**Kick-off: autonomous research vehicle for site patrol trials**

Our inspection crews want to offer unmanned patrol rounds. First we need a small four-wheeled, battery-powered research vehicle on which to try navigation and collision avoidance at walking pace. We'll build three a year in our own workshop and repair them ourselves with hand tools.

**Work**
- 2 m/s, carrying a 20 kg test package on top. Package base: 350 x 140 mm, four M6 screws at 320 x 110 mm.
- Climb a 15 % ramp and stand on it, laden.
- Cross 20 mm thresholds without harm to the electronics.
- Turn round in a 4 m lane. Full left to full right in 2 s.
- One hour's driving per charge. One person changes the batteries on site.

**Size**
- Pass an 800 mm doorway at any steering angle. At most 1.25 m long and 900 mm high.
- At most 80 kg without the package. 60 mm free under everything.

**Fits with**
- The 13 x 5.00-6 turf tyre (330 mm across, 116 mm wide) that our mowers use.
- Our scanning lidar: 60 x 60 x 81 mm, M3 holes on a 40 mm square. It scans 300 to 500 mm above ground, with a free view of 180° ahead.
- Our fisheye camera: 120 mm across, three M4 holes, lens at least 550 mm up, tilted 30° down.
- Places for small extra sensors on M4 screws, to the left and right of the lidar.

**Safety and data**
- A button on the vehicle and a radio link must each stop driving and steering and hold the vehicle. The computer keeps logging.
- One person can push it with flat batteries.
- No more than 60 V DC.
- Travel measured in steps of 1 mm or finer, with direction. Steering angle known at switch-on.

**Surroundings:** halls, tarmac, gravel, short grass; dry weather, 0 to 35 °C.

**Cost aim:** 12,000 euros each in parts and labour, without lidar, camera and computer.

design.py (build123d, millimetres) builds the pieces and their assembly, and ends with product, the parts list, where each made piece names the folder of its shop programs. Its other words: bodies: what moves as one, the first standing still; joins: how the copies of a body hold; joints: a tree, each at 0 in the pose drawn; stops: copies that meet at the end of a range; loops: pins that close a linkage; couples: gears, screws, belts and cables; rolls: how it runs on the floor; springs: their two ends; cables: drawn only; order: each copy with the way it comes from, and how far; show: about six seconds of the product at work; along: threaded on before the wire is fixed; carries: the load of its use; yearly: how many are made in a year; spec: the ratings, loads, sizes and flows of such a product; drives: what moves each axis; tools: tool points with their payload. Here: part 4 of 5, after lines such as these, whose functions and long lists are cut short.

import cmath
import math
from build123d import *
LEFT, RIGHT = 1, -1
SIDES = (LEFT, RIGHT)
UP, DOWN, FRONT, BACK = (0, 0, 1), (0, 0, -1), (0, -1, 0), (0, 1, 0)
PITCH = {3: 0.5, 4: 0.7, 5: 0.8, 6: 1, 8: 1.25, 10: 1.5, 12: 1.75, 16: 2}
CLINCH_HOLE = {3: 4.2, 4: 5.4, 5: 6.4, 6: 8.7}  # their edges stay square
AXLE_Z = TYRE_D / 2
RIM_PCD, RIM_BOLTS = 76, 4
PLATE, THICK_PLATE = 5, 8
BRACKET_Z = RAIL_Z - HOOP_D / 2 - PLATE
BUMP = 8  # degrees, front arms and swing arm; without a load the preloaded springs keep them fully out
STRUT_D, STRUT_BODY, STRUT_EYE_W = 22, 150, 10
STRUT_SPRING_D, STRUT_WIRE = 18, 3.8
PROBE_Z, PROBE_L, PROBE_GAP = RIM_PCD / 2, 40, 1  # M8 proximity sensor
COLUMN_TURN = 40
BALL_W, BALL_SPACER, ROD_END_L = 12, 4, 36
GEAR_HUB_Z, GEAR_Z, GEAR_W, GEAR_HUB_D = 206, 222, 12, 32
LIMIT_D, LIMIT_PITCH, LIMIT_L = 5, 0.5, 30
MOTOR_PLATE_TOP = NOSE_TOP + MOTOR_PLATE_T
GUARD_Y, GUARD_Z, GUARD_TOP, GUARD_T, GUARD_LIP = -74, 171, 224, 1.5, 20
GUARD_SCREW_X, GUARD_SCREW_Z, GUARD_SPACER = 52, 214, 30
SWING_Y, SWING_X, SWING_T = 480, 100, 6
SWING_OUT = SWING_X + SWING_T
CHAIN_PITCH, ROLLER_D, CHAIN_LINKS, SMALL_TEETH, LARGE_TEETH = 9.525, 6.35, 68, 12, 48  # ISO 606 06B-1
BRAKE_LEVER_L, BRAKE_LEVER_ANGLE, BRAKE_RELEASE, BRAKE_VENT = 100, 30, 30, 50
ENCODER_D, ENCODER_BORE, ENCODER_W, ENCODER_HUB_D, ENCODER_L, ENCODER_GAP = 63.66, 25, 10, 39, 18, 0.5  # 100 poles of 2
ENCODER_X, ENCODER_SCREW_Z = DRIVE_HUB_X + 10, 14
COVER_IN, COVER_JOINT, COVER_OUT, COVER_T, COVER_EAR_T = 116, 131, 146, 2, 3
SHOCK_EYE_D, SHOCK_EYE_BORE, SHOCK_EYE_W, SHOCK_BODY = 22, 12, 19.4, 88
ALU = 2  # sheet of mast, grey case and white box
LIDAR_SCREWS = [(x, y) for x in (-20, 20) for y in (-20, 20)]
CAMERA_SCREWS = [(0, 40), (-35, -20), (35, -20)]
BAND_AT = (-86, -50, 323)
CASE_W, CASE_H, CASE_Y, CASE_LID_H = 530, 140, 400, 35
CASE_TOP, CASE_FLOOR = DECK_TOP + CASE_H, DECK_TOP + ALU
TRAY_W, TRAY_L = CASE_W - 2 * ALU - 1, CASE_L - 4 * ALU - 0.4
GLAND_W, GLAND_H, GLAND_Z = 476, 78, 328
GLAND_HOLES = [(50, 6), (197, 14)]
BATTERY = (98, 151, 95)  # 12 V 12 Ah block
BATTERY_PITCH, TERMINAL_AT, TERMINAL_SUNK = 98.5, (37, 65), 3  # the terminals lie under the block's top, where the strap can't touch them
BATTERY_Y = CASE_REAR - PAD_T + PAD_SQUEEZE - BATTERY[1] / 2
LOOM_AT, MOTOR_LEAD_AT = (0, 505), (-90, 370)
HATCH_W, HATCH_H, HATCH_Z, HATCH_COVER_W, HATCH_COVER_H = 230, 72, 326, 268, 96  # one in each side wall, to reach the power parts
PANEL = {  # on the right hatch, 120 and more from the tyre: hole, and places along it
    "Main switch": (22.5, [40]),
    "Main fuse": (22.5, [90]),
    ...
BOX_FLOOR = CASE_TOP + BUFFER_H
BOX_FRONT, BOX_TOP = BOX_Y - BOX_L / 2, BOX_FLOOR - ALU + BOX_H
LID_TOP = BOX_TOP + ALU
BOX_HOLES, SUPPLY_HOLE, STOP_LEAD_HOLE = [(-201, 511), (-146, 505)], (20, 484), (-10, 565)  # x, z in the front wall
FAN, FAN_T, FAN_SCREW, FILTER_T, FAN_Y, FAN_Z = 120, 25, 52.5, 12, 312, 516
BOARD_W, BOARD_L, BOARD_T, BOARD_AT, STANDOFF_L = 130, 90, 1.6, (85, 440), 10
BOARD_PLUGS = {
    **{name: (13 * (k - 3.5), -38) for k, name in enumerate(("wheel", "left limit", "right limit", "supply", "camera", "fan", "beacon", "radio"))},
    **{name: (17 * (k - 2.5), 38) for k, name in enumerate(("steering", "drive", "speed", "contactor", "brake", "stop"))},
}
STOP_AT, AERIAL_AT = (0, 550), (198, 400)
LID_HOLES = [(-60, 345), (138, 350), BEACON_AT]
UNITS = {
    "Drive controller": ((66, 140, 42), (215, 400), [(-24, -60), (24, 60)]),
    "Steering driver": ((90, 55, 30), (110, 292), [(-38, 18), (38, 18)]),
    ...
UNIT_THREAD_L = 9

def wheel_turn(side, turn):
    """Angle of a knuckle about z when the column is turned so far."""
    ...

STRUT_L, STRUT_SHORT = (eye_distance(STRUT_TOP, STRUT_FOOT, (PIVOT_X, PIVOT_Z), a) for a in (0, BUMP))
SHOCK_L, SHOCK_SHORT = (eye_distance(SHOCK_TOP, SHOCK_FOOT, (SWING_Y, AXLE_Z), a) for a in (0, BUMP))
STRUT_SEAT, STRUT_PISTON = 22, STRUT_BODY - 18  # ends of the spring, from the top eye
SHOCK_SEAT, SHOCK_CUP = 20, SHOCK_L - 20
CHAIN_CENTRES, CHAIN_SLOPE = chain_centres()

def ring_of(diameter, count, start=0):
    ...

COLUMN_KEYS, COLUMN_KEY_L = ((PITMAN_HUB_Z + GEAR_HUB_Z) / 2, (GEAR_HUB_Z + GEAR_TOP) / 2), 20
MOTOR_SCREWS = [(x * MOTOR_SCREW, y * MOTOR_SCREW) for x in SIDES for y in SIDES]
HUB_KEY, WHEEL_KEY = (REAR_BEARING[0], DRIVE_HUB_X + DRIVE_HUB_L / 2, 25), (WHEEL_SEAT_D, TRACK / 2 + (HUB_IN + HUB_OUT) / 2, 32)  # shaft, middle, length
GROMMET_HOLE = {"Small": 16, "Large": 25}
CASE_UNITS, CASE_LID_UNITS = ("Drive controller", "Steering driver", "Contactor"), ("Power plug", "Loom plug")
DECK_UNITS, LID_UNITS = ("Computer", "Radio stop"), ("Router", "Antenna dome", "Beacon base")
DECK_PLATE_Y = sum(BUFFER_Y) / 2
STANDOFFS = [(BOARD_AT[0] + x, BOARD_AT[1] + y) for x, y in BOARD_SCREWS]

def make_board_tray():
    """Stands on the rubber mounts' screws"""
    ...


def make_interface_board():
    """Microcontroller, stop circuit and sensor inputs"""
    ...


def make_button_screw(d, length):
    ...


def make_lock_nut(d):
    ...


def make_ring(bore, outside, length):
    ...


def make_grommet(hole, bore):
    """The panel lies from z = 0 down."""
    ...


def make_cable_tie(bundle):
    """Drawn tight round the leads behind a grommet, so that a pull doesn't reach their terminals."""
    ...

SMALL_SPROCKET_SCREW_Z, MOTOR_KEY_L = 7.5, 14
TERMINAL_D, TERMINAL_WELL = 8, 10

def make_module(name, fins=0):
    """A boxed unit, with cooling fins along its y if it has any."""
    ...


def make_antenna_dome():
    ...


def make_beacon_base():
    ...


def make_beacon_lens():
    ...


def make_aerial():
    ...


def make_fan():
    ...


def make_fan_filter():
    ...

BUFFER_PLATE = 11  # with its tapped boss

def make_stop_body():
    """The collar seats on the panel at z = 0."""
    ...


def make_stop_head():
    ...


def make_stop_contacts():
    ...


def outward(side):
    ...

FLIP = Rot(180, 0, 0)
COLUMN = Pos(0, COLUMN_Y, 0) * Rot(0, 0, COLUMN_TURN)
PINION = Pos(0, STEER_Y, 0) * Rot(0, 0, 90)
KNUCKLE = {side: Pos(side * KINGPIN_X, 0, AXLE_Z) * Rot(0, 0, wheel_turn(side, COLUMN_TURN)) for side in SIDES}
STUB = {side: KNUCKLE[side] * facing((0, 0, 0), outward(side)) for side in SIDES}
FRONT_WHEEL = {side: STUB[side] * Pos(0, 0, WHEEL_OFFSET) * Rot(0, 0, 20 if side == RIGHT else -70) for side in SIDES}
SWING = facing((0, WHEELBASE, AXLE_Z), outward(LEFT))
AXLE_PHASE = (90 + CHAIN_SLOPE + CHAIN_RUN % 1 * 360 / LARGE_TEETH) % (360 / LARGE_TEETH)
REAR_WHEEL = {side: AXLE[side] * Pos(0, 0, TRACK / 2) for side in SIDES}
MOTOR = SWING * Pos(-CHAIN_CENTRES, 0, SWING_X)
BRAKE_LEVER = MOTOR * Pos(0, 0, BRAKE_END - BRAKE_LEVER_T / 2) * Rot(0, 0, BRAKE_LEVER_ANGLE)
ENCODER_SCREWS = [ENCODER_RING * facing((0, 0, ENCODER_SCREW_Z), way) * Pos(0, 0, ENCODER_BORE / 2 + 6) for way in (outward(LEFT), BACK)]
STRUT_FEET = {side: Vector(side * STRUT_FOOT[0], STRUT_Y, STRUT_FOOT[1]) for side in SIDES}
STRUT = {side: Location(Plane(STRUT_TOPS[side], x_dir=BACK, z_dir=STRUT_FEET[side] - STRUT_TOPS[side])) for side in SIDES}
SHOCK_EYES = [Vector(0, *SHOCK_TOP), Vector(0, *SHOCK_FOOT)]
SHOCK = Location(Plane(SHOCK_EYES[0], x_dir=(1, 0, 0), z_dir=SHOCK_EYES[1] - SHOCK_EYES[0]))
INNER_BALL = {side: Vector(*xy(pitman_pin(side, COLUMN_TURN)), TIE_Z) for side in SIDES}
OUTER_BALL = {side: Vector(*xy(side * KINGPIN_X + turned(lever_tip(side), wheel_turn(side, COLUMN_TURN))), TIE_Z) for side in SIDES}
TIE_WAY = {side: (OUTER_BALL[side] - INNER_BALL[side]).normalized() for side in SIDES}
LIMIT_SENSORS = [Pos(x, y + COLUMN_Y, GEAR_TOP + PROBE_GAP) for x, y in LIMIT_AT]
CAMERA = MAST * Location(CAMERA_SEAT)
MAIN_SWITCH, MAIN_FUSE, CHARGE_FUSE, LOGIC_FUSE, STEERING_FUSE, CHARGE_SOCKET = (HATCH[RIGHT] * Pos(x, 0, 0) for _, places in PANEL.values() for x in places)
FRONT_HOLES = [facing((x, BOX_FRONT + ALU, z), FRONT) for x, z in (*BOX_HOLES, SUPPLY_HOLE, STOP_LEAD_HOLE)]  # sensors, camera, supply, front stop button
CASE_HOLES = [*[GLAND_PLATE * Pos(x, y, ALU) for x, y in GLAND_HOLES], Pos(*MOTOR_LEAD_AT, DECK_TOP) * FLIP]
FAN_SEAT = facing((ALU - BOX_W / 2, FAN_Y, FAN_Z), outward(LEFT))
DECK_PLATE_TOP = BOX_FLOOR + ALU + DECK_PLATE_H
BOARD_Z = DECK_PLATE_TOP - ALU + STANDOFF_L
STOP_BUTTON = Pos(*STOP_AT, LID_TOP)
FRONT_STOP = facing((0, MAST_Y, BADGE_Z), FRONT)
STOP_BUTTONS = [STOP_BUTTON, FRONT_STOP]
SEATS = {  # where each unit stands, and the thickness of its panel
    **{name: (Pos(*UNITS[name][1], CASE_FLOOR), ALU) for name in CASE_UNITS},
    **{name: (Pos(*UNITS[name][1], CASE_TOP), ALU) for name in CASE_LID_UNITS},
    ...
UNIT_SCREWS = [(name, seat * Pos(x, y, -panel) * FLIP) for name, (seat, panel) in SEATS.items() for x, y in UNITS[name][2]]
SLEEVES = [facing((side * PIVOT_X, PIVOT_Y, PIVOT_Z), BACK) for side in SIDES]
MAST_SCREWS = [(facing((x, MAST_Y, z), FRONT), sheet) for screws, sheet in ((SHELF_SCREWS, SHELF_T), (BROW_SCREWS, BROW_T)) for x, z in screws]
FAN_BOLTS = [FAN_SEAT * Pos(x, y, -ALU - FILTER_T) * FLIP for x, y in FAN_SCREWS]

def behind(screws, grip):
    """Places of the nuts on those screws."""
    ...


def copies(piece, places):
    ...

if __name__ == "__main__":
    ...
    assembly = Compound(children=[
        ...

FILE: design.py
        *copies(make_grommet(GROMMET_HOLE["Large"], 19), [*CASE_HOLES, FRONT_HOLES[2], *[Pos(*LOOM_AT, z) for z in (CASE_TOP, BOX_FLOOR + ALU, DECK_PLATE_TOP)]]),  # Large grommet
        *copies(make_cable_tie(11.6), behind(FRONT_HOLES[:1], ALU + 2)),  # Small cable tie
        *copies(make_cable_tie(17.6), behind([*CASE_HOLES, FRONT_HOLES[2]], ALU + 2)),  # Large cable tie
        FAN_SEAT * make_fan(),  # Fan-1
        FAN_SEAT * Pos(0, 0, -ALU) * FLIP * make_fan_filter(),  # Fan filter-1
        *copies(make_button_screw(4, 45), FAN_BOLTS),  # Fan screw
        *copies(make_lock_nut(4), behind(FAN_BOLTS, FILTER_T + ALU + FAN_T)),  # Fan nut
        Pos(0, DECK_PLATE_Y, BOX_FLOOR + ALU) * make_board_tray(),  # Board tray-1
        *copies(make_ring(3, CLINCH_HOLE[3], STANDOFF_L), [Pos(x, y, DECK_PLATE_TOP - ALU) for x, y in STANDOFFS]),  # Standoff
        Pos(*BOARD_AT, BOARD_Z) * make_interface_board(),  # Interface board-1
        *copies(make_button_screw(3, 8), [Pos(x, y, BOARD_Z + BOARD_T) for x, y in STANDOFFS]),  # Board screw
        SEATS["Computer"][0] * make_module("Computer", fins=16),  # Computer-1
        SEATS["Radio stop"][0] * make_module("Radio stop"),  # Radio stop-1
        SEATS["Front converter"][0] * make_module("Front converter"),  # Front converter-1
        SEATS["Side converter"][0] * make_module("Side converter", fins=11),  # Side converter-1
        SEATS["Router"][0] * make_module("Router"),  # Router-1
        SEATS["Antenna dome"][0] * make_antenna_dome(),  # Antenna dome-1
        SEATS["Beacon base"][0] * make_beacon_base(),  # Beacon base-1
        SEATS["Beacon base"][0] * Pos(0, 0, UNITS["Beacon base"][0][2]) * make_beacon_lens(),  # Beacon lens-1
        *copies(make_button_screw(4, 8), [place for _, place in UNIT_SCREWS]),  # Unit screw
        Pos(*AERIAL_AT, LID_TOP) * make_aerial(),  # Aerial-1
        Pos(*AERIAL_AT, BOX_TOP) * FLIP * make_lock_nut(6),  # Aerial nut-1
        *copies(make_stop_body(), STOP_BUTTONS),  # Stop button
        *copies(make_stop_head(), STOP_BUTTONS),  # Stop button head
        *copies(make_ring(22, 29, 6), behind(STOP_BUTTONS, ALU)),  # Stop button nut
        *copies(make_stop_contacts(), STOP_BUTTONS),  # Stop button contacts
    ])


# The product
SILVER, ZINC, GREY, WHITE = "#b4b8bd paint", "zinc steel", "#7d858f paint", "#e6e6ea paint"
S235, S355, DC01, C45, AL5052, AL6061 = "mild steel S235", "structural steel S355", "steel DC01", "steel C45", "aluminium 5052-H32", "aluminium 6061-T6"


def made(material, finish, *names):
    return {name: {"folder": name.lower().replace(" ", "_"), "material": material, "finish": finish} for name in names}


def standard(what, *names):
    return {name: {"bought": what} for name in names}


def unit(what, material, finish, grams, **more):
    return {"bought": what, "material": material, "finish": finish, "grams": grams, **more}


def thread(d, start, end, male=False, pitch=None):
    return {"male": male, "d": d, "pitch": pitch or PITCH[d], "from": list(start), "to": list(end)}


def tapped(d, centres, depth):
    return [thread(d, (x, y, 0), (x, y, depth)) for x, y in centres]


def panel_unit(name, what, material, finish, grams):
    return {name: unit(what, material, finish, grams, threads=tapped(4, UNITS[name][2], UNIT_THREAD_L))}


def key(width, length):
    return unit(f"parallel key DIN6885 A {width} x {width} x {length}, steel C45", C45, "bright steel", round(width * width * length * 0.0074, 1))


def rubber_grommet(hole, bore):
    return unit(f"rubber grommet for a {hole} mm hole, {hole} x {bore}, {ALU} mm panel", "rubber", "black rubber", 2)


def spacer(size, length, grams):
    return unit(f"round spacer M{size} x {length}, steel", "steel", ZINC, grams)


TYRE_NAME = "pneumatic turf tyre 13 x 5.00-6 with inner tube, 130 kg, 1.4 bar at most"
STRUT_NAME = f"spring strut with oil damper, 22 mm tube, 200 between eyes, 45 N/mm, preload 320 N, wire {STRUT_WIRE}, with a bump rubber"
SHOCK_NAME = "coil-over shock absorber, 147 between eyes, 28 N/mm, preload 260 N, lined eyes with steel sleeves 8 x 12 x 20"
FRONT_BEARING_NAME = "deep groove ball bearing 6202-2RS sealed, 15 x 35 x 11, 8 kN"
REAR_BEARING_NAME = "deep groove ball bearing 6004-2RS sealed, 20 x 42 x 12, 9.9 kN"
ROD_END_NAME = "rod end bearing SI 8, female M8 thread, maintenance-free"
STEER_NAME = "planetary gear motor 90 mm, 12 V 6 A, 25 rpm, 12 N m"
DRIVE_NAME = "brushed DC gear motor 36 V 500 W, 6.25:1, 480 rpm, 10 N m, with a 4 N m spring brake on its armature (12 V 20 W) and a latching release lever with switch"
ENCODER_NAME = "magnetic encoder ring and reader 64, bore 25, 1600 steps, A and B open collector, 12 V"
LIDAR_NAME = "scanning lidar, 270 degrees, passive PoE 12 V 8 W"
CAMERA_NAME = "fisheye IP camera 120 mm, 12 V 4 W"
BEACON_NAME = "LED beacon on a pedestal, red, 12 V 3 W"
BUFFER_NAME = "cylindrical rubber-metal mount, type C, 40 x 30, M8"
STOP_NAME = "latching mushroom stop switch for a 22.3 hole, 2 NC, 10 A"
SWITCH_NAME = "battery main switch with key, 48 V 100 A"
SOCKET_NAME = "three-pole female charging socket for a 16 mm hole, 60 V 5 A"
MAIN_FUSE_NAME = "panel fuse holder with a 10 x 38 fuse, 30 A 125 V DC"
SMALL_FUSE_NAME = "panel fuse holder with a 5 x 20 fuse, 5 A 125 V DC"
FRAME_TUBES = ("Hoop", "Lower rail", "Post", "Rear post", "Head rail", "Deck rail", "Rung", "Bearer")
FRAME_PLATES = ("Nose bracket", "Motor plate", "Head plate", "Bulkhead", "Swing boss", "Upper shock lug")
ARM_PIECES = ("Arm tube", "Arm sleeve", "Kingpin boss", "Strut tab")
SWING_PIECES = ("Left swing plate", "Right swing plate", "Carrier tube", "Brace", "Lower shock lug")

PIECES = {
    **made(S355, SILVER, *FRAME_TUBES, *FRAME_PLATES, *ARM_PIECES, "Arm gusset", *SWING_PIECES),
    **made(S235, SILVER, "Nose", "Mast foot", "Bush plate"),
    **made(S355, ZINC, "Left clevis", "Right clevis", "Stub axle", "Pitman arm", "Pitman hub", "Strut sleeve", "Axle spacer", "Encoder sleeve"),
    **made(S235, ZINC, "Sensor bracket", "Steering stop", "Bearing spacer", "Crush sleeve"),
    **made(C45, ZINC, "Column", "Tie rod", "Rear axle", "Drive hub", "Rear hub"),
    **made(C45, "blackened steel", "Steering gear", "Steering pinion", "Axle sprocket"),
    **made(DC01, "#8e9094 paint", "Outer dish", "Inner dish"),
    **made(AL5052, GREY, "Case", "Case lid", "Gland plate", "Battery door", "Service cover", "Switch panel"),
    **made("stainless steel 304", "stainless steel", "Arm pivot tube", "Kingpin tube", "Swing tube"),
    **made(AL6061, "aluminium", "Front hub", "Bearing housing", "Magnet holder"),
    **made(AL5052, "aluminium", "Mast", "Mast wing", "Lidar shelf", "Camera bracket", "Gear guard", "Battery tray", "Battery strap", "Board tray"),
    **made(AL5052, WHITE, "Box tub", "Left box side", "Right box side", "Box lid"),
    **made("acrylic", "#23418c plastic", "Badge"),
    **made("acetal (POM)", "black plastic", "Column bearing"),
    **made("PA12", "black plastic", "Inner chain cover", "Outer chain cover", "Gear case"),
    **made("FR4", "green", "Interface board"),
    **standard("ISO7040 M16", "Rear wheel nut"),
    **standard("ISO7040 M12", "Front wheel nut"),
    **standard("ISO7040 M10", "Pin nut"),
    **standard("ISO7040 M8", "Rim nut", "Lever nut", "Shock nut", "Strut nut"),
    **standard("ISO7040 M6", "Stop nut", "Guard nut", "Mast nut", "Case nut", "Strap nut", "Aerial nut"),
    **standard("ISO7040 M5", "Bracket nut"),
    **standard("ISO10511 M4", "Ear nut", "Fan nut"),
    **standard("ISO4035 M8", "Tie rod nut"),
    **standard("ISO4035 M5x0.5", "Limit sensor nut"),
    **standard("ISO4035 M8x1", "Sensor nut"),
    **standard("ISO4017 M8x25", "Rim bolt"),
    **standard("ISO4762 M10x230", "Swing pin"),
    **standard("ISO4762 M10x85", "Arm pin"),
    **standard("ISO4762 M10x70", "Kingpin"),
    **standard("ISO4762 M8x45", "Shock bolt"),
    **standard("ISO4762 M8x35", "Lever bolt"),
    **standard("ISO4762 M8x30", "Strut pin"),
    **standard("ISO4762 M8x25", "Pitman screw"),
    **standard("ISO4762 M6x60", "Stop bolt"),
    **standard("ISO4762 M6x45", "Guard bolt"),
    **standard("ISO4762 M6x16", "Housing screw", "Strap bolt"),
    **standard("ISO4017 M6x16", "Drive motor screw"),  # a spanner reaches them behind the chain cover
    **standard("ISO4762 M6x12", "Steering motor screw", "Sprocket screw"),
    **standard("ISO4762 M4x50", "Angle sensor screw"),
    **standard("ISO4762 M3x30", "Reader screw"),
    **standard("ISO7380 M8x12", "Upper buffer screw"),
    **standard("ISO7380 M8x10", "Lower buffer screw"),
    **standard("ISO7380 M6x40", "Case bolt"),
    **standard("ISO7380 M6x20", "Cover screw"),
    **standard("ISO7380 M6x16", "Mast bolt"),
    **standard("ISO7380 M5x40", "Guard screw"),
    **standard("ISO7380 M5x16", "Bracket screw"),
    **standard("ISO7380 M5x10", "Case lid screw", "Box lid screw", "Door screw"),
    **standard("ISO7380 M4x45", "Fan screw"),
    **standard("ISO7380 M4x12", "Ear screw", "Gear case screw"),
    **standard("ISO7380 M4x10", "Camera screw"),
    **standard("ISO7380 M4x8", "Unit screw", "Gland plate screw", "Hatch screw"),
    **standard("ISO7380 M3x8", "Lidar screw", "Board screw"),
    **standard("ISO4026 M5x6", "Set screw"),
    **standard("ISO4026 M4x6", "Encoder screw"),
    **standard("ISO7089 M16", "Rear wheel washer"),
    **standard("ISO7089 M6", "Motor washer", "Cover washer"),
    **standard("INSERT M4x8", "Gear case insert"),
    **standard("CLINCH M6", "Payload nut"),
    **standard("CLINCH M5", "Case clinch nut", "Door clinch nut", "Box clinch nut"),
    **standard("CLINCH M4", "Gland clinch nut", "Hatch clinch nut"),
    **standard("STANDOFF M3x10", "Standoff"),
    "Front inner ring": unit(FRONT_BEARING_NAME, "bearing steel 100Cr6", "steel", 16),
    "Front outer ring": unit(FRONT_BEARING_NAME, "bearing steel 100Cr6", "steel", 29),
    "Rear inner ring": unit(REAR_BEARING_NAME, "bearing steel 100Cr6", "steel", 24),
    "Rear outer ring": unit(REAR_BEARING_NAME, "bearing steel 100Cr6", "steel", 45),
    "Column magnet": unit("NdFeB disc magnet 6 x 3, diametrally magnetised, for an on-axis angle sensor", "neodymium", "nickel", 0.6),
    "Front wheel washer": unit("small washer M12, 13 x 20 x 2, ISO 7092, 300 HV", "steel", ZINC, 2.8),
    "Thrust shim": unit("shim washer 10.2 x 24 x 0.5, hard stainless steel", "stainless steel 304", "stainless steel", 1.5),
    "Column key": key(5, COLUMN_KEY_L),
    "Motor key": key(4, MOTOR_KEY_L),
    "Hub key": key(6, HUB_KEY[2]),
    "Wheel key": key(5, WHEEL_KEY[2]),
    "Column circlip": unit("shaft circlip DIN 471 16 x 1, groove 15.2 x 1.1", "spring steel", "blackened spring steel", 0.8, flexible=True),
    "Pinion circlip": unit("shaft circlip DIN 471 12 x 1, groove 11.5 x 1.1", "spring steel", "blackened spring steel", 0.5, flexible=True),
    **dict.fromkeys(("Pivot bush", "Column bush"), unit("flanged plain bush 16 x 18 x 9, flange 24, plastic, bore E10 once pressed in", "acetal (POM)", "dark grey plastic", 1)),
    "Ball spacer": spacer(8, BALL_SPACER, 1.5),
    "Guard foot": spacer(6, GUARD_Z - BRACKET_Z - PLATE, 8),
    "Guard spacer": spacer(5, GUARD_SPACER, 13),
    "Reader spacer": spacer(3, ENCODER_X - SWING_OUT, 5),
    "Bearing shim": unit("shim ring 30 x 42 x 0.5, steel, DIN 988", "steel", "bright steel", 2.7),
    "Cover sleeve": spacer(6, COVER_IN + COVER_T - SWING_OUT, 2),
    "Tube plug": unit("tube end plug or cap, plug for tube 25 x 25 x 1-2.5", "polyethylene", "black plastic", 3.7),
    "Small grommet": rubber_grommet(16, 12),
    "Large grommet": rubber_grommet(25, 19),
    "Lead grommet": unit("slit rubber grommet for a 16 mm hole, grips a 4 mm lead, 2 mm panel", "rubber", "black rubber", 2),
    **dict.fromkeys(("Small cable tie", "Large cable tie"), unit("nylon cable tie 4.8 wide, drawn tight and cut off", "PA66", "black plastic", 0.6)),
    "Battery pad": unit("self-adhesive foam strip 15 x 10, 280 long", "EPDM foam", "black rubber", 6),
    "Strap pad": unit("self-adhesive foam strip 15 x 6, 60 long", "EPDM foam", "black rubber", 0.8),
    "Pull tab": unit("self-adhesive pull tab, 25 mm webbing", "fabric", "black fabric", 1.5),
    "Edge seal": unit("self-adhesive edge seal with a 10 x 7 sponge bead for 2 mm sheet, 450 long", "EPDM foam", "black rubber", 25),
    "Cable band": unit("hook and loop cable band 20 mm", "fabric", "#1f6a9c fabric", 2),
    "Tyre": unit(TYRE_NAME, "rubber", "black rubber", 1500),
    "Inner tube": unit(TYRE_NAME, "butyl rubber", "black rubber", 230, flexible=True),
    "Strut body": unit(STRUT_NAME, "steel", "chrome", 150),
    "Strut rod": unit(STRUT_NAME, "steel", "chrome", 70),
    "Strut spring": unit(STRUT_NAME, "spring steel", "steel", 73),
    "Shock body": unit(SHOCK_NAME, "steel", "black paint", 230),
    "Shock rod": unit(SHOCK_NAME, "steel", "chrome", 160),
    "Shock spring": unit(SHOCK_NAME, "spring steel", "chrome", 240),
    "Shock sleeve": unit(SHOCK_NAME, "steel", ZINC, 9.5),
    "Rod end": unit(ROD_END_NAME, "zinc steel", ZINC, 33, threads=[thread(8, (0, 0, -ROD_END_L), (0, 0, 16 - ROD_END_L))]),
    "Rod end ball": unit(ROD_END_NAME, "bearing steel", "chrome", 10),
    "Steering motor": unit(STEER_NAME, "steel", "chrome", 2500),
    "Steering motor shaft": unit(STEER_NAME, C45, "steel", 65),
    "Drive motor": unit(DRIVE_NAME, "steel", "black paint", 5250, threads=tapped(6, MOTOR_SCREWS, -12)),
    "Drive motor shaft": unit(DRIVE_NAME, C45, "steel", 65),
    "Brake lever": unit(DRIVE_NAME, "steel", ZINC, 100),
    "Motor sprocket": unit("sprocket 06B-1, 12 teeth, bore 12, keyway 4", C45, "steel", 60, threads=[thread(5, (0, 12.5, SMALL_SPROCKET_SCREW_Z), (0, 6, SMALL_SPROCKET_SCREW_Z))]),
    "Chain": unit(f"roller chain 06B-1, simplex, {CHAIN_LINKS} pitches", "steel", "grey steel", 265),
    "Encoder ring": unit(ENCODER_NAME, S235, "blackened steel", 254, threads=[thread(4, (x * ENCODER_HUB_D / 2, y * ENCODER_HUB_D / 2, ENCODER_SCREW_Z),
                                                                                     (x * ENCODER_BORE / 2, y * ENCODER_BORE / 2, ENCODER_SCREW_Z)) for x, y in ((1, 0), (0, 1))]),
    "Encoder reader": unit(ENCODER_NAME, "zinc die casting", "zinc", 32),
    "Limit sensor": unit("inductive proximity sensor M5 x 0.5, range 1.5 mm, NPN, 12 V 10 mA", "stainless steel 304", "stainless steel", 4,
                         threads=[thread(LIMIT_D, (0, 0, 0), (0, 0, LIMIT_L), True, LIMIT_PITCH)]),
    "Proximity sensor": unit("inductive proximity sensor M8 x 1, range 2 mm, NPN, 12 V 10 mA", "brass, nickel plated", "nickel", 15, threads=[thread(8, (0, 0, 0), (0, 0, PROBE_L), True, 1)]),
    "Angle sensor": unit("absolute magnetic angle sensor, 12 bit, 5 V", "PA6", "black plastic", 30),
    "Lidar base": unit(LIDAR_NAME, "aluminium", "#1e1e20 paint", 150, threads=tapped(3, LIDAR_SCREWS, 8)),
    "Lidar head": unit(LIDAR_NAME, "PC", "#0c0c10 plastic", 60),
    "Camera base": unit(CAMERA_NAME, "aluminium", WHITE, 170, threads=tapped(4, CAMERA_SCREWS, 8)),
    "Camera shell": unit(CAMERA_NAME, "ABS", "#e6e6ea plastic", 35),
    "Camera lens": unit(CAMERA_NAME, "glass", "#202428 plastic", 45),
    "Battery": unit("sealed lead-acid battery 12 V 12 Ah, 151 x 98 x 95, deep cycle, with sunk M5 screw terminals", "ABS", "#2a2a2c plastic", 3800),
    **panel_unit("Drive controller", "reversing DC motor controller 36 V 40 A, PWM input", "aluminium", "aluminium", 420),
    **panel_unit("Steering driver", "H-bridge position controller 12 V 20 A, with angle input", "aluminium", "aluminium", 160),
    **panel_unit("Contactor", "DC contactor 48 V 60 A, coil 12 V 4 W", "PA6", "black plastic", 260),
    **panel_unit("Power plug", "three-pole keyed power plug and socket, 30 A", "PC", "#2a2a2c plastic", 45),
    **panel_unit("Loom plug", "right-angled keyed signal plug and socket, 4 poles", "PA6", "#8c8c88 plastic", 40),
    **panel_unit("Computer", "fanless box computer 12 V 35 W, three Ethernet ports with passive PoE", "aluminium", "dark grey paint", 1500),
    **panel_unit("Radio stop", "radio stop receiver, 12 V 1 W, with a 5 A relay that opens when the link is lost", "ABS", "grey plastic", 80),
    **panel_unit("Front converter", "DC-DC converter 36 V to 12 V 10 A", "aluminium", "#222226 paint", 380),
    **panel_unit("Side converter", "DC-DC converter 36 V to 12 V 20 A", "aluminium", "#2c2e2c paint", 560),
    **panel_unit("Router", "wireless router, passive PoE 12 V 4 W", "ABS", "#e6e6ea plastic", 110),
    **panel_unit("Antenna dome", "satellite receiver in an antenna dome, USB 5 V", "ASA", "#e6e6ea plastic", 110),
    **panel_unit("Beacon base", BEACON_NAME, "ABS", "#c9c6bd plastic", 170),
    "Beacon lens": unit(BEACON_NAME, "PC", "#c8402c plastic", 50),
    "Aerial": unit("whip aerial 433 MHz on an M6 stud", "brass", "#b9ac84 plastic", 25, threads=[thread(6, (0, 0, 0), (0, 0, -12), True)]),
    "Fan": unit("axial fan 120 x 120 x 25, 12 V 3 W", "PBT-GF30", "black plastic", 140),
    "Fan filter": unit("filter guard for a 120 fan", "ABS", "black plastic", 45),
    "Buffer": unit(BUFFER_NAME, "rubber, 55 shore a", "#4a4a4c rubber", 36),
    "Buffer plate": unit(BUFFER_NAME, "zinc steel", ZINC, 25, threads=tapped(8, [(0, 0)], BUFFER_PLATE)),
    "Stop button": unit(STOP_NAME, "PA6", "yellow plastic", 14, threads=[thread(22, (0, 0, -13), (0, 0, -0.5), True, 1.5)]),
    "Stop button head": unit(STOP_NAME, "PA6", "red plastic", 14),
    "Stop button nut": unit(STOP_NAME, "PA6", "grey plastic", 4, threads=[thread(22, (0, 0, 0), (0, 0, 6), pitch=1.5)]),
    "Stop button contacts": unit(STOP_NAME, "PA6", "grey plastic", 28),
    "Main switch": unit(SWITCH_NAME, "PA6", "black plastic", 95, threads=[thread(22, (0, 0, 0), (0, 0, 12), True, 1.5)]),
    "Main switch key": unit(SWITCH_NAME, "PA6", "red plastic", 8),
    "Main switch nut": unit(SWITCH_NAME, "PA6", "black plastic", 3, threads=[thread(22, (0, 0, 0), (0, 0, 5), pitch=1.5)]),
    "Main fuse": unit(MAIN_FUSE_NAME, "PA6", "black plastic", 45, threads=[thread(22, (0, 0, 0), (0, 0, 9), True, 1.5)]),
    "Main fuse nut": unit(MAIN_FUSE_NAME, "PA6", "black plastic", 3, threads=[thread(22, (0, 0, 0), (0, 0, 5), pitch=1.5)]),
    **dict.fromkeys(("Charging fuse", "Branch fuse"), unit(SMALL_FUSE_NAME, "PA6", "black plastic", 8, threads=[thread(12, (0, 0, 0), (0, 0, 9), True, 1)])),
    **dict.fromkeys(("Charging fuse nut", "Branch fuse nut"), unit(SMALL_FUSE_NAME, "PA6", "black plastic", 0.5, threads=[thread(12, (0, 0, 0), (0, 0, 3), pitch=1)])),
    "Charging socket": unit(SOCKET_NAME, "zinc alloy, nickel plated", "nickel", 12, threads=[thread(16, (0, 0, 0), (0, 0, 11.5), True, 1)]),
    "Charging socket nut": unit(SOCKET_NAME, "brass, nickel plated", "nickel", 1.4, threads=[thread(16, (0, 0, 0), (0, 0, 2), pitch=1)]),
}


def each(name, *numbers):
    return [f"{name}-{n}" for n in numbers]


def first(name, count):
    return each(name, *range(1, count + 1))


def share(name, count, n):
    """The n-th set of so many copies."""
    return each(name, *range(count * (n - 1) + 1, count * n + 1))


def numbered(n, *names):
    return [f"{name}-{n}" for name in names]


def one(*names):
    return numbered(1, *names)


def at(place, x=0, y=0, z=0):
    return list((place * Pos(x, y, z)).position)


def along(place):
    return list(place.z_axis.direction)


def screws_of(*names):
    return [f"Unit screw-{n}" for n, (name, _) in enumerate(UNIT_SCREWS, 1) if name in names]


CORNERS = ((1, LEFT, "left"), (2, RIGHT, "right"))


def wheel_copies(n):
    return [*numbered(n, "Tyre", "Inner tube", "Outer dish", "Inner dish"), *share("Rim bolt", RIM_BOLTS, n), *share("Rim nut", RIM_BOLTS, n)]


BODIES = {
    "frame": one("Nose"),
    "column": [*one("Column", "Pitman arm", "Pitman hub", "Steering gear", "Column circlip", "Magnet holder", "Column magnet"), *first("Column key", 2), *first("Pitman screw", 2),
               *each("Rod end ball", 1, 3), *each("Ball spacer", 1, 3)],
    "pinion": one("Steering motor shaft", "Steering pinion", "Pinion circlip", "Motor key"),
    "swing arm": [*one("Left swing plate", "Right swing plate", "Carrier tube", "Brace", "Encoder reader", "Drive motor", "Chain", "Inner chain cover", "Outer chain cover"),
                  *one("Swing tube", "Swing pin"), "Pin nut-5", *share("Thrust shim", 2, 5), *first("Lower shock lug", 2), *first("Bearing housing", 2), *first("Housing screw", 8),
                  *first("Rear outer ring", 2), *first("Bearing shim", 2), *first("Reader spacer", 2), *first("Reader screw", 2), *first("Motor washer", 4), *first("Drive motor screw", 4),
                  *first("Ear screw", 3), *first("Ear nut", 3), *first("Cover sleeve", 2), *first("Cover washer", 2), *first("Cover screw", 2), *numbered(2, "Shock sleeve", "Shock bolt", "Shock nut")],
    "rear axle": [*one("Rear axle", "Hub key", "Drive hub", "Set screw", "Axle sprocket", "Encoder sleeve", "Encoder ring"), *first("Sprocket screw", 4), *first("Encoder screw", 2),
                  *wheel_copies(3), *wheel_copies(4),
                  *[copy for n in (1, 2) for copy in numbered(n, "Rear inner ring", "Axle spacer", "Wheel key", "Rear hub", "Rear wheel washer", "Rear wheel nut")]],
    "motor shaft": [*one("Drive motor shaft", "Motor sprocket"), *numbered(2, "Motor key", "Set screw")],
    "brake lever": one("Brake lever"),
    "shock body": one("Shock body", "Shock spring"),
    "shock rod": one("Shock rod"),
    "stop button": one("Stop button head"),
    "front stop button": ["Stop button head-2"],
    "switch key": one("Main switch key"),
}
ARMS_OUT = {"left arm": 0, "right arm": 0}  # where the springs keep the arms; it steers at any height of theirs
JOINTS = [
    {"name": "steering", "type": "hinge", "on": "frame", "moves": "column", "at": at(COLUMN, z=GEAR_HUB_Z), "axis": UP, "range": [-2 * COLUMN_TURN, 0], "after": ARMS_OUT},
    {"name": "steering motor", "type": "hinge", "on": "frame", "moves": "pinion", "at": at(PINION, z=MOTOR_PLATE_TOP), "axis": UP},
    {"name": "swing arm", "type": "hinge", "on": "frame", "moves": "swing arm", "at": [0, SWING_Y, AXLE_Z], "axis": outward(LEFT), "range": [0, BUMP]},
    {"name": "rear axle", "type": "hinge", "on": "swing arm", "moves": "rear axle", "at": at(SWING), "axis": outward(LEFT)},
    {"name": "drive motor", "type": "hinge", "on": "swing arm", "moves": "motor shaft", "at": at(MOTOR), "axis": outward(LEFT)},
    {"name": "brake release", "type": "hinge", "on": "swing arm", "moves": "brake lever", "at": at(BRAKE_LEVER), "axis": outward(LEFT), "range": [0, BRAKE_RELEASE],
     "holds_by": one("Brake lever", "Drive motor")},
    {"name": "shock eye", "type": "hinge", "on": "frame", "moves": "shock body", "at": at(SHOCK), "axis": outward(LEFT)},
    {"name": "shock", "type": "slide", "on": "shock body", "moves": "shock rod", "at": at(SHOCK, z=SHOCK_BODY), "axis": along(SHOCK), "range": [SHOCK_SHORT - SHOCK_L, 0]},
    {"name": "stop button", "type": "slide", "on": "frame", "moves": "stop button", "at": at(STOP_BUTTON), "axis": DOWN, "range": [0, 5], "holds_by": one("Stop button head", "Stop button")},
    {"name": "front stop button", "type": "slide", "on": "frame", "moves": "front stop button", "at": at(FRONT_STOP), "axis": BACK, "range": [0, 5],
     "holds_by": numbered(2, "Stop button head", "Stop button")},
    {"name": "main switch", "type": "hinge", "on": "frame", "moves": "switch key", "at": at(MAIN_SWITCH), "axis": along(MAIN_SWITCH), "range": [0, 90], "holds_by": one("Main switch key", "Main switch")},
]
LOOPS = [{"between": ["shock rod", "swing arm"], "at": list(SHOCK_EYES[1]), "axis": outward(LEFT)}]
SPRINGS = [{"copy": "Shock spring-1", "from": ["shock body", at(SHOCK, z=SHOCK_SEAT)], "to": ["shock rod", at(SHOCK, z=SHOCK_CUP)]}]
STOPS = [{"joint": "swing arm", "at": end, "between": one("Shock rod", "Shock body")} for end in (0, BUMP)]
JOINS = [
    ["Hoop-1", "Nose-1", "weld"], ["Nose bracket-1", "Hoop-1", "weld"], ["Motor plate-1", "Nose-1", "weld"], ["Pitman arm-1", "Pitman hub-1", "weld"],
    ["Head plate-1", "Motor plate-1", "weld"], ["Swing boss-1", "Bulkhead-1", "weld"],
    ["Sensor bracket-1", "Right clevis-1", "weld"], *[[*numbered(n, "Outer dish", "Inner dish"), "weld"] for n in range(1, 5)],  # all MIG
    ["Left box side-1", "Box tub-1", "weld"], ["Right box side-1", "Box tub-1", "weld"],  # spot welds
    ["Column bush-1", "Bush plate-1", "press"], *[[bush, "Swing boss-1", "press"] for bush in share("Pivot bush", 2, 5)],
    *[[insert, "Gear case-1", "press"] for insert in first("Gear case insert", 4)],  # hot
    ["Magnet holder-1", "Column-1", "glue"], ["Column magnet-1", "Magnet holder-1", "glue"], ["Badge-1", "Mast-1", "glue"], ["Battery pad-1", "Battery door-1", "glue"],
    *[[pad, "Battery strap-1", "glue"] for pad in first("Strap pad", 5)], *[[*numbered(n, "Pull tab", "Battery"), "glue"] for n in (1, 2, 3)],
    # Clinch nuts and standoffs are pressed until the sheet flows into their undercut
    *[[nut, "Case-1", "press"] for nut in first("Case clinch nut", 4) + first("Door clinch nut", 4) + first("Gland clinch nut", 6) + first("Hatch clinch nut", 8)],
    *[[nut, "Box lid-1", "press"] for nut in first("Payload nut", 4)],
    *[[standoff, "Board tray-1", "press"] for standoff in first("Standoff", len(STANDOFFS))],
    *[[seal, "Box tub-1", "glue"] for seal in first("Edge seal", 2)],
]

for n, side, hand in CORNERS:
    Hand = hand.capitalize()
    BODIES |= {
        f"{hand} arm": [*numbered(n, *ARM_PIECES), *share("Arm gusset", 2, n), *share("Pivot bush", 2, n), *share("Pivot bush", 2, n + 2), *numbered(n + 2, "Strut sleeve", "Strut pin", "Strut nut")],
        f"{hand} knuckle": [f"{Hand} clevis-1", *numbered(n, "Stub axle", "Kingpin", "Kingpin tube", "Bearing spacer", "Front wheel washer", "Front wheel nut", "Lever bolt", "Lever nut"),
                            f"Pin nut-{n + 2}", *share("Thrust shim", 2, n + 2), *share("Front inner ring", 2, n), *numbered(2 * n, "Rod end ball", "Ball spacer"),
                            *(one("Sensor bracket", "Proximity sensor", "Sensor nut") if side == RIGHT else [])],
        f"{hand} wheel": [f"Front hub-{n}", *share("Front outer ring", 2, n), *wheel_copies(n)],
        f"{hand} tie rod": [f"Tie rod-{n}", *share("Rod end", 2, n), *share("Tie rod nut", 2, n)],
        f"{hand} strut body": numbered(n, "Strut body", "Strut spring"),
        f"{hand} strut rod": [f"Strut rod-{n}"],
    }
    JOINTS += [
        {"name": f"{hand} arm", "type": "hinge", "on": "frame", "moves": f"{hand} arm", "at": at(SLEEVES[n - 1]), "axis": (0, -side, 0), "range": [0, BUMP]},
        {"name": f"{hand} kingpin", "type": "hinge", "on": f"{hand} arm", "moves": f"{hand} knuckle", "at": at(KNUCKLE[side]), "axis": UP},
        {"name": f"{hand} wheel", "type": "hinge", "on": f"{hand} knuckle", "moves": f"{hand} wheel", "at": at(FRONT_WHEEL[side]), "axis": along(STUB[side] * Rot(90 - side * 90, 0, 0))},
        {"name": f"{hand} tie rod", "type": "ball", "on": "column", "moves": f"{hand} tie rod", "at": list(INNER_BALL[side]), "axis": UP},
        {"name": f"{hand} strut eye", "type": "hinge", "on": "frame", "moves": f"{hand} strut body", "at": at(STRUT[side]), "axis": BACK},
        {"name": f"{hand} strut", "type": "slide", "on": f"{hand} strut body", "moves": f"{hand} strut rod", "at": at(STRUT[side], z=STRUT_BODY), "axis": along(STRUT[side]),
         "range": [STRUT_SHORT - STRUT_L, 0]},
    ]
    LOOPS += [
        {"between": [f"{hand} tie rod", f"{hand} knuckle"], "type": "ball", "at": list(OUTER_BALL[side]), "axis": UP},
        {"between": [f"{hand} strut rod", f"{hand} arm"], "at": list(STRUT_FEET[side]), "axis": BACK},
    ]
    SPRINGS.append({"copy": f"Strut spring-{n}", "from": [f"{hand} strut body", at(STRUT[side], z=STRUT_SEAT)], "to": [f"{hand} strut rod", at(STRUT[side], z=STRUT_PISTON)]})
    STOPS += [{"joint": f"{hand} arm", "at": end, "between": numbered(n, "Strut rod", "Strut body")} for end in (0, BUMP)]
    WELDS = [
        ("Lower rail", "Nose-1"), ("Lower rail", "Bulkhead-1"), ("Lower rail", "Bush plate-1"), ("Post", f"Lower rail-{n}"), ("Rear post", f"Lower rail-{n}"), ("Post", "Motor plate-1"),
        ("Head rail", f"Post-{n}"), ("Head rail", "Head plate-1"), ("Head rail", "Mast foot-1"), ("Deck rail", f"Post-{n}"), ("Deck rail", f"Rear post-{n}"),
        *[("Deck rail", other) for other in first("Rung", 3) + share("Bearer", 2, n)], ("Upper shock lug", "Rung-3"),
        ("Kingpin boss", f"Arm tube-{n}"), ("Strut tab", f"Arm tube-{n}"), *[(name, gusset) for name in ("Arm tube", "Arm sleeve") for gusset in share("Arm gusset", 2, n)],
        ("Stub axle", f"{Hand} clevis-1"), ("Lower shock lug", "Carrier tube-1"),
    ]
    JOINS += [
        *[[f"{name}-{n}", other, "weld"] for name, other in WELDS],
        *[[tube, f"{Hand} swing plate-1", "weld"] for tube in one("Carrier tube", "Brace")],
        *[[bush, f"{seat}-{n}", "press"] for k, seat in enumerate(("Arm sleeve", "Kingpin boss")) for bush in share("Pivot bush", 2, n + 2 * k)],
        *[[ring, f"Front hub-{n}", "press"] for ring in share("Front outer ring", 2, n)],
        [f"Rear outer ring-{n}", f"Bearing housing-{n}", "press"], [f"Rear inner ring-{n}", "Rear axle-1", "press"],
        *[[plug, tube, "press"] for plug, tube in zip(share("Tube plug", 2, n) + each("Tube plug", n + 4, n + 6), share("Bearer", 2, n) + numbered(n, "Deck rail", "Head rail"))],
        *[[nut, f"{Hand} box side-1", "press"] for nut in share("Box clinch nut", 2, n)],
    ]


# Order of assembly
# Weldments are finish-machined and coated before anything is pressed into them, and screws in tapped steel take threadlocker; neither has a step here
def put(names, way=None, travel=60):
    step = {"put": [names] if isinstance(names, str) else names}
    return step | {"from": list(way), "travel": travel} if way else step


def led(names, *moves):
    return put(names) | {"path": [list(move) for move in moves]}


def group(name, *steps):
    return {"group": name, "steps": list(steps)}


def against(way):
    return [-v for v in way]


def wheel_group(n, place, hub):
    out = along(place)
    return group(
        f"wheel {n}", put(f"Inner dish-{n}"), put(f"Outer dish-{n}", out),
        put(f"Tyre-{n}", against(out), 130),  # levered over the flange one bead at a time, with the far side of the bead in the well
        put(f"Inner tube-{n}") | {"in_place": "threaded"},  # tucked in limp before the second bead
        put(hub, against(out), 100),
        put(share("Rim bolt", RIM_BOLTS, n), out, 90), put(share("Rim nut", RIM_BOLTS, n), against(out), 70))


def arm_steps(n, side, hand):
    out, gussets, arm_bushes, kingpin_bushes = outward(side), share("Arm gusset", 2, n), share("Pivot bush", 2, n), share("Pivot bush", 2, n + 2)
    return [
        group(f"{hand} arm", put(f"Arm tube-{n}"), put(gussets[0], BACK), put(gussets[1], FRONT), put(f"Arm sleeve-{n}", (-0.68 * side, 0, 0.73)), put(f"Kingpin boss-{n}", out), put(f"Strut tab-{n}", FRONT),
              put(arm_bushes[0], BACK), put(arm_bushes[1], FRONT), put(kingpin_bushes[0], UP), put(kingpin_bushes[1], DOWN), put(f"Arm pivot tube-{n}", FRONT, 80)),
        put(f"@{hand} arm", out, 120), put(share("Thrust shim", 2, n), out, 80), put(f"Arm pin-{n}", FRONT, 180), put(f"Pin nut-{n}", BACK, 40),
    ]


def corner_steps(n, side, hand):
    axle, rings = along(STUB[side]), list(zip(share("Front inner ring", 2, n), share("Front outer ring", 2, n)))
    return [
        put(numbered(n, "Strut body", "Strut rod", "Strut spring"), FRONT, 120), *[put(each(name, n, n + 2), FRONT, 120) for name in ("Strut sleeve", "Strut pin")],
        led(each("Strut nut", n, n + 2), (0, 14, 0), (side * 60, 0, 80)),
        group(f"{hand} knuckle", put(f"{hand.capitalize()} clevis-1"), put(f"Stub axle-{n}", axle),
              *([put("Sensor bracket-1", UP), put("Proximity sensor-1", against(axle), 90), put("Sensor nut-1", against(axle), 90)] if side == RIGHT else [])),
        put(f"Kingpin tube-{n}", UP), put(f"@{hand} knuckle", axle, 120), put(share("Thrust shim", 2, n + 2), at(Rot(0, 0, wheel_turn(side, COLUMN_TURN)), y=1)),
        put(f"Kingpin-{n}", UP, 120), put(f"Pin nut-{n + 2}", DOWN),
        put(f"Ball spacer-{2 * n}", BACK), put(f"Lever bolt-{n}", UP), put(f"Lever nut-{n}", DOWN),
        group(f"{hand} hub", put(f"Front hub-{n}"), put(list(rings[0]), against(axle)), put(f"Bearing spacer-{n}", axle), put(list(rings[1]), axle)),
        wheel_group(n, FRONT_WHEEL[side], f"@{hand} hub"),
    ]


def tie_rod_group(n, side):
    way, ends, balls, nuts = list(TIE_WAY[side]), share("Rod end", 2, n), share("Rod end ball", 2, n), share("Tie rod nut", 2, n)
    return group(f"tie rod {n}", put(f"Tie rod-{n}"), put(nuts[0], against(way)), put(nuts[1], way), put([ends[0], balls[0]], against(way)), put([ends[1], balls[1]], way))


L, R = outward(LEFT), outward(RIGHT)
FRAME_STEPS = [
    put("Nose-1"), put("Hoop-1", FRONT), put("Nose bracket-1", DOWN), put(first("Lower rail", 2), BACK), put("Bulkhead-1", BACK), put("Swing boss-1", L, 220),
    put("Bush plate-1", UP), put(first("Post", 2) + first("Rear post", 2), UP),
    put("Motor plate-1", UP, 200), put(first("Deck rail", 2), UP, 150), put(first("Rung", 3), UP), put(share("Bearer", 2, 1), L), put(share("Bearer", 2, 2), R),
    put(first("Upper shock lug", 2), UP), put(first("Head rail", 2), UP), put("Head plate-1", FRONT), put("Mast foot-1", UP),
    put(share("Tube plug", 2, 1), L), put(share("Tube plug", 2, 2), R), put(share("Tube plug", 4, 2), BACK),
]
STEERING_STEPS = [
    put("Column bush-1", UP, 90), put(first("Crush sleeve", 2), DOWN), put("Steering stop-1", L), put("Steering stop-2", R),
    *[led(f"Stop bolt-{n}", (0, 0, 115), (side * 100, 0, 0)) for n, side, _ in CORNERS], put(first("Stop nut", 2), DOWN),
    *[tie_rod_group(n, side) for n, side, _ in CORNERS],
    group("pitman", put("Pitman hub-1"), put("Pitman arm-1", UP), put(each("Ball spacer", 1, 3), UP), put("@tie rod 1", UP), put("@tie rod 2", UP), put(first("Pitman screw", 2), UP)),
    led("@pitman", (0, 0, 19), (300, 0, 0)),
    group("gear case", put("Gear case-1"), put(first("Gear case insert", 4), UP), put("Steering gear-1", UP)), led("@gear case", (0, -3, 0), (-160, 0, 0)), put(first("Gear case screw", 4), UP),
    group("column", put("Column-1"), put(first("Column key", 2), at(Rot(0, 0, COLUMN_TURN), x=1)), put("Magnet holder-1", UP), put("Column magnet-1", UP)),
    put("@column", UP, 300), put("Column circlip-1", DOWN),
    put("Column bearing-1", UP, 230), put("Angle sensor-1", UP, 200), put(first("Angle sensor screw", 2), UP, 230),
    *[led(f"{name}-{n}", (0, 0, 40), (-side * 120, 0, 0)) for name in ("Limit sensor", "Limit sensor nut") for n, side, _ in CORNERS],
    group("steering motor", put(one("Steering motor", "Steering motor shaft")), put("Motor key-1", BACK), put("Steering pinion-1", DOWN), put("Pinion circlip-1", DOWN)),
    led("@steering motor", (0, 0, 26.5), (160, 0, 0)), *[led(share("Steering motor screw", 2, n), (0, 0, 20), (-side * 100, 0, 0)) for n, side, _ in CORNERS],
]
REAR_STEPS = [
    group("swing arm", put("Carrier tube-1"), put(first("Lower shock lug", 2), UP), put("Left swing plate-1", L), put("Brace-1", R), put("Right swing plate-1", R),
          led(one("Drive motor", "Drive motor shaft", "Brake lever"), (-5, 0, 0), (0, 0, 150)), put(first("Motor washer", 4), L), put(first("Drive motor screw", 4), L),
          put("Rear axle-1", L, 420),
          *[step for n, side, _ in CORNERS for step in (
              *[put(numbered(n, *names), outward(side), 180) for names in (("Rear inner ring", "Rear outer ring"), ("Bearing shim",), ("Bearing housing",))],
              put(share("Housing screw", 4, n), outward(side)))],
          put("Inner chain cover-1", L, 180), *[put(first(name, 2), L) for name in ("Cover sleeve", "Cover washer", "Cover screw")],
          led("Hub key-1", at(Rot(AXLE_PHASE, 0, 0), y=8), (170, 0, 0)), put("Drive hub-1", L, 170), put("Axle sprocket-1", L, 150), put(first("Sprocket screw", 4), L),
          put("Set screw-1", at(Rot(AXLE_PHASE, 0, 0), z=1), 100),
          led("Motor key-2", at(Rot(CHAIN_SLOPE, 0, 0), y=6), (60, 0, 0)), put("Motor sprocket-1", L), put("Set screw-2", at(Rot(CHAIN_SLOPE, 0, 0), z=1)), put("Chain-1") | {"in_place": "opened"},  # at its joining link
          put("Outer chain cover-1", L, 150), put(first("Ear screw", 3), L), put(first("Ear nut", 3), R, 12),
          put("Encoder sleeve-1", R, 170), put("Encoder ring-1", R, 170), *[put(f"Encoder screw-{n}", along(screw)) for n, screw in enumerate(ENCODER_SCREWS, 1)],
          put(first("Reader spacer", 2), R), put("Encoder reader-1", R), put(first("Reader screw", 2), R),
          put("Axle spacer-1", L, 150), put("Axle spacer-2", R, 150), put(first("Wheel key", 2), at(Rot(AXLE_PHASE, 0, 0), y=1))),
    put("Pivot bush-9", L), put("Pivot bush-10", R), put("Swing tube-1", L, 220),
    put("@swing arm", DOWN, 200), put(share("Thrust shim", 2, 5), DOWN), put("Swing pin-1", L, 250), put("Pin nut-5", R),
    put([*one("Shock body", "Shock rod", "Shock spring"), *first("Shock sleeve", 2)], (0, 0.66, 0.75), 120), put(first("Shock bolt", 2), L), put(first("Shock nut", 2), R, 30),
]
GUARD_STEPS = [
    put(first("Guard foot", 2), UP, 150), put("Gear guard-1", UP, 200), put(first("Guard bolt", 2), UP, 220), put(first("Guard nut", 2), DOWN),
    put("Guard spacer-1", L), put("Guard spacer-2", R), put(first("Guard screw", 2), FRONT, 100),
]
CASE_STEPS = [
    group("gland plate", put("Gland plate-1"), put(first("Large grommet", 2), FRONT)),
    group("case", put("Case-1"), put(share("Case clinch nut", 2, 1), R, 20), put(share("Case clinch nut", 2, 2), L, 20), put(first("Gland clinch nut", 6), BACK, 20),
          put(share("Hatch clinch nut", 4, 1), R, 20), put(share("Hatch clinch nut", 4, 2), L, 20),
          put(first("Door clinch nut", 4), FRONT, 20), put("@gland plate", FRONT), put(first("Gland plate screw", 6), FRONT), put("Large grommet-3", UP, 160),
          put(one(*CASE_UNITS), UP, 160), put(screws_of(*CASE_UNITS), DOWN)),
    put(each("Crush sleeve", 3, 4, 5, 6), UP), put("@case", UP, 200), put(first("Case bolt", 4), UP, 200), put(first("Case nut", 4), DOWN),
    group("battery strap", put("Battery strap-1"), put("Strap pad-1", R), put("Strap pad-2", L), put(each("Strap pad", 3, 4, 5), DOWN)),
    put("Battery tray-1", UP, 200), put("@battery strap", UP, 200), put(first("Strap bolt", 2), UP, 200), put(first("Strap nut", 2), DOWN),
    put(first("Large cable tie", 3)) | {"in_place": "tied"},
    group("case lid", put("Case lid-1"), put("Large grommet-5", UP), put(one(*CASE_LID_UNITS), UP), put(screws_of(*CASE_LID_UNITS), DOWN),
          *[put([f"Buffer-{n}", *share("Buffer plate", 2, n)], UP) for n in range(1, 5)], put(first("Lower buffer screw", 4), DOWN)),
    put("@case lid", UP), put(share("Case lid screw", 2, 1), L), put(share("Case lid screw", 2, 2), R),
]
HATCH_STEPS = [  # once the leads from the white box are on their terminals
    group("switch panel", put("Switch panel-1"), put([*one(*PANEL), "Branch fuse-2"], L), put([*[f"{name} nut-1" for name in PANEL], "Branch fuse nut-2"], R), put("Main switch key-1", R)),
    put("Service cover-1", L), put("@switch panel", R, 90), put(share("Hatch screw", 4, 1), L), put(share("Hatch screw", 4, 2), R),
]
BOX_STEPS = [
    *[group(f"{hand} side", put(f"{hand.capitalize()} box side-1"), put(share("Box clinch nut", 2, n), DOWN, 20)) for n, _, hand in CORNERS],
    group("box", put("Box tub-1"), put("@left side", L), put("@right side", R), put([*one("Small grommet", "Lead grommet"), "Lead grommet-5", "Large grommet-4"], FRONT), put("Large grommet-6", UP, 200),
          put("Front converter-1", FRONT), put(screws_of("Front converter"), BACK), put("Side converter-1", L), put(screws_of("Side converter"), R),
          put("Fan-1", L, 120), put("Fan filter-1", R), put(first("Fan screw", 4), R), put(first("Fan nut", 4), L),
          put("Edge seal-1", (0, 0.6, 0.8), 40), put("Edge seal-2", (0, -0.6, 0.8), 40)),
    put("@box", UP),
    group("tray", put("Board tray-1"), put(first("Standoff", len(STANDOFFS)), DOWN), put("Large grommet-7", UP), put(one(*DECK_UNITS), UP), put(screws_of(*DECK_UNITS), DOWN),
          put("Interface board-1", UP), put(first("Board screw", len(STANDOFFS)), UP)),
    put("@tray", UP, 200), put(first("Upper buffer screw", 4), UP, 200), put(["Small cable tie-1", "Large cable tie-4"]) | {"in_place": "tied"},
    group("box lid", put("Box lid-1"), put(first("Payload nut", 4), DOWN), put(each("Lead grommet", 2, 3, 4), UP), put(one("Router", "Antenna dome", "Aerial"), UP), put(one("Beacon base", "Beacon lens"), UP),
          put(screws_of(*LID_UNITS) + ["Aerial nut-1"], DOWN), put(one("Stop button", "Stop button head"), UP), put("Stop button nut-1", DOWN), put("Stop button contacts-1", DOWN)),
    put("@box lid", UP, 80), put(first("Box lid screw", 4), UP),
]
MAST_STEPS = [
    group("lidar", put("Lidar shelf-1"), put(one("Lidar base", "Lidar head"), UP, 100), put(first("Lidar screw", 4), DOWN)),
    group("camera", put("Camera bracket-1"), put(one("Camera base", "Camera shell", "Camera lens"), along(CAMERA)), put(first("Camera screw", 3), against(along(CAMERA)))),
    group("mast", put("Mast-1"), put("Badge-1", FRONT),
          put(numbered(2, "Stop button", "Stop button head"), FRONT), put("Stop button nut-2", BACK), put("Stop button contacts-2", BACK),
          put("@lidar", FRONT), put("@camera", FRONT),
          put(first("Bracket screw", len(MAST_SCREWS)), FRONT, 150), put(first("Bracket nut", len(MAST_SCREWS)), BACK, 100)),
    put("@mast", FRONT, 150), put("Mast wing-1", L), put("Mast wing-2", R), put(share("Mast bolt", 2, 1), L), put(share("Mast bolt", 2, 2), R),
    put(share("Mast nut", 2, 1), R, 20), put(share("Mast nut", 2, 2), L, 20), put("Cable band-1") | {"in_place": "wound"},
]
WHEEL_STEPS = [step for n, side, _ in CORNERS for step in (
    put(f"@wheel {n}", along(STUB[side]), 150), put(f"Front wheel washer-{n}", along(STUB[side])), put(f"Front wheel nut-{n}", along(STUB[side])),
    wheel_group(n + 2, REAR_WHEEL[side], f"Rear hub-{n}"), put(f"@wheel {n + 2}", outward(side), 150), put(f"Rear wheel washer-{n}", outward(side)), put(f"Rear wheel nut-{n}", outward(side)))]
BATTERY_STEPS = [  # last, the way that they are changed; the middle one goes round the shock
    *[group(f"battery {n}", put(f"Battery-{n}"), put(f"Pull tab-{n}", UP)) for n in (1, 2, 3)],
    led("@battery 2", (BATTERY_PITCH, 0, 0), (0, 400, 0)), put("@battery 1", BACK, 400), put("@battery 3", BACK, 400),
    group("battery door", put("Battery door-1"), put("Battery pad-1", FRONT)), led("@battery door", (0, 12, 0), (480, 0, 0)), put(first("Door screw", 4), BACK, 40),
]
ORDER = [*FRAME_STEPS, *[step for corner in CORNERS for step in arm_steps(*corner)], *STEERING_STEPS, *[step for corner in CORNERS for step in corner_steps(*corner)],
         *GUARD_STEPS, *REAR_STEPS, *MAST_STEPS, *CASE_STEPS, *BOX_STEPS, *HATCH_STEPS, *WHEEL_STEPS, *BATTERY_STEPS]


# Cables
def lead(d, finish, *corners):
    """A cable along straight runs that are joined by the widest arcs that fit. A corner that isn't on the frame names its body first."""
    bodies = [corner[0] if isinstance(corner[0], str) else "frame" for corner in corners]
    points = [Vector(*corner[-3:]) for corner in corners]
    runs = [b - a for a, b in zip(points, points[1:])]
    wants = [0.01, *(math.tan(math.radians(a.get_angle(b)) / 2) + 0.01 for a, b in zip(runs, runs[1:])), 0.01]
    radii = [run.length / (a + b) for run, a, b in zip(runs, wants, wants[1:])]
    legs = [0, *(want * min(a, b) for want, a, b in zip(wants[1:], radii, radii[1:])), 0]
    through = []
    for k, run in enumerate(runs):
        way = run.normalized()
        spots = [(bodies[k], points[k] + way * legs[k]), (bodies[k + 1], points[k + 1] - way * legs[k + 1])]
        if run.length - legs[k] - legs[k + 1] < d:
            spots = [spots[1] if k == len(runs) - 1 else spots[0]]
        through += [[body, list(spot), list(way)] for body, spot in spots]
    return {"d": d, "finish": finish, "through": through}


def port(name, x, y, z):
    return at(SEATS[name][0], x, y, z)


def from_board(name, rise):
    x, y = BOARD_AT[0] + BOARD_PLUGS[name][0], BOARD_AT[1] + BOARD_PLUGS[name][1]
    return (x, y, BOARD_Z + BOARD_T), (x, y, BOARD_Z + rise)


def passing(hole, offset, start, end):
    """A run down through grommets in floors and lids: x, y and their heights."""
    x, y, *heights = hole
    return [(x + offset[0], y + offset[1], z) for z in (start, *(z for z in heights if z > end), end)]


def crossing(hole, offset, start, end):
    """A run through a grommet in a front wall, from either side."""
    return [(hole[0] + offset[0], y, hole[2] + offset[1]) for y in (start, hole[1], end)]


def through_tie(hole, offset, start, end):
    """Outward through a cable tie and the grommet in front of it."""
    return [(hole[0] + offset[0], y, hole[2] + offset[1]) for y in (start, hole[1] + 6.5, hole[1], end)]


def on_knuckle(x, y, z):
    return "right knuckle", *at(KNUCKLE[RIGHT], x, y, z)


def in_band(x, below=30):
    return [(BAND_AT[0] + x, BAND_AT[1], BAND_AT[2] + z) for z in (30, 8, -8, -below)]


RED, BLACK, PALE = "#8c2424 plastic", "black plastic", "#e8e8e4 plastic"
SENSOR_GROMMET, CAMERA_GROMMET, SUPPLY_GROMMET, STOP_GROMMET = ((x, BOX_FRONT + ALU, z) for x, z in (*BOX_HOLES, SUPPLY_HOLE, STOP_LEAD_HOLE))
STEERING_GLAND, POWER_GLAND = ((x, CASE_Y - TRAY_L / 2, GLAND_Z + z) for x, z in GLAND_HOLES)
LOOM_GROMMETS, MOTOR_GROMMET = (*LOOM_AT, DECK_PLATE_TOP, BOX_FLOOR, CASE_TOP), (*MOTOR_LEAD_AT, CASE_FLOOR)
ROUTER_GROMMET, DOME_GROMMET, BEACON_GROMMET = ((x, y, LID_TOP) for x, y in LID_HOLES)
POLE_Y, POLE_Z = BATTERY_Y + TERMINAL_AT[1], CASE_FLOOR + ALU + BATTERY[2] - (TERMINAL_WELL + TERMINAL_SUNK) / 2
POLE_X = TERMINAL_AT[0] + TERMINAL_D / 2  # where a lead leaves its terminal, from the block's middle
SWITCH_IN, SWITCH_OUT = (at(MAIN_SWITCH, x, 0, -42) for x in (12, -12))
CONTACTOR_IN, CONTACTOR_OUT = (port("Contactor", x, 0, 62) for x in (-11, 11))
LOOM = ring_of(11, 5, 18)  # five leads side by side in the loom's grommets
LIMIT_TAILS = [at(face, z=LIMIT_L) for face in LIMIT_SENSORS]

# Supply rails
#   36 V: three 12 Ah blocks in series, fuse 30 A, main switch. It carries 24 A at the rated loads, and 36 A for the seconds of a start, which the fuse bears.
#     The charging socket joins behind that fuse, by a 5 A fuse of its own. No rail is over 44 V, and none returns through the frame.
#   36 V switched: behind the contactor. Drive controller (motor 18 A rated, limited to 30 A) and, by a 5 A branch fuse and the power plug, the side converter (3.3 A).
#   12 V steering, 20 A: side converter to the steering driver (motor 6 A rated, limited to 9 A).
#   12 V logic, 10 A: front converter (2.7 A), fed ahead of the contactor by the other 5 A branch fuse and the power plug.
#     Computer (4 A with lidar and router) and interface board (3.1 A, fused at 4 A).
#   5 V, 0.3 A: the interface board's regulator, for its microcontroller and the steering's angle sensor.
#   Each terminal of a battery has one lead; the thin returns join at the drive controller's minus.
# Drives and inputs
#   Drive motor: drive controller, by the 9 mm lead in the case's floor. Its PWM and direction: the board's plug "drive", in the loom.
#     The axle's encoder, 0.65 mm of travel a step with its direction: plug "speed", in the loom.
#     The controller lowers the speed with the steering angle, to 1.5 m/s at the lock: 0.25 g, where the loaded vehicle would tip at 0.59.
#   Brake coil, 1.7 A, and contactor coil, 0.35 A: the board's plugs "brake" and "contactor", in the loom, each with its own transistor.
#     With its lever raised the brake stays open without current, and the vehicle can be pushed; the lever's switch then keeps the contactor off.
#   Steering motor and angle sensor: steering driver, by the three white leads in the gland plate. Its command: the board's plug "steering", by the loom plug.
#     The four cores from that plug are command, 5 V, angle and return. The sensor's lead joins the last three beside the driver, so the board feeds and reads it with the contactor off.
#     The driver reads the angle through 10 kilohms, so that it doesn't pull the signal down while it is dead.
#   Limit sensors and front wheel sensor: the board's plugs "left limit", "right limit" and "wheel", by the white bundle.
#   Fan, beacon, camera and radio stop have their 12 V from the board's plugs of those names. Lidar, camera and router: Ethernet to the computer. Antenna dome and board: USB.
#   Both stop buttons and the radio stop lie in series in the 12 V of both coils: any one drops the contactor, which cuts drive and steering, and lets the brake close.
#     The lead to the front button lies between the two contacts of the one on the lid.
# The board's plugs, by JST series and ways, so that no lead fits where it would do harm
#   VH: supply 2, brake 4. XA: stop 2, radio 4. PH: contactor 2, drive 3, steering 4.
#   XH: speed 4; the three proximity sensors 3 (12 V, signal, return); camera, fan and beacon 2 (12 V, return).
# A lead to a sensor, coil, motor or port is one sheath round all its cores, and its plug isn't drawn
CABLES = [
    # 36 V, 6 mm2
    *[lead(5, RED, (side * POLE_X, POLE_Y, POLE_Z), (side * (BATTERY_PITCH - POLE_X), POLE_Y, POLE_Z)) for side in SIDES],
    lead(5, RED, (-BATTERY_PITCH - POLE_X, POLE_Y, POLE_Z), (-235, POLE_Y, POLE_Z), (-235, 505, 385), (-170, 500, 375), (-170, 496, HATCH_Z), at(MAIN_FUSE, 6, 0, -50)),
    lead(5, RED, at(MAIN_FUSE, -6, 0, -50), (-178, 484, HATCH_Z), (-178, 452, HATCH_Z), SWITCH_IN),
    lead(5, RED, SWITCH_OUT, (-178, 428, HATCH_Z), (-178, 410, 385), (*CONTACTOR_IN[:2], 385), CONTACTOR_IN),
    lead(5, RED, CONTACTOR_OUT, (*CONTACTOR_OUT[:2], 390), (-100, 305, 390), (150, 305, 390), (212, 290, 360), (212, 290, 298), port("Drive controller", -3, -70, 24)),
    lead(5, BLACK, (BATTERY_PITCH + POLE_X, POLE_Y, POLE_Z), (226, POLE_Y, POLE_Z), (226, 300, POLE_Z), (226, 300, 298), port("Drive controller", 11, -70, 24)),
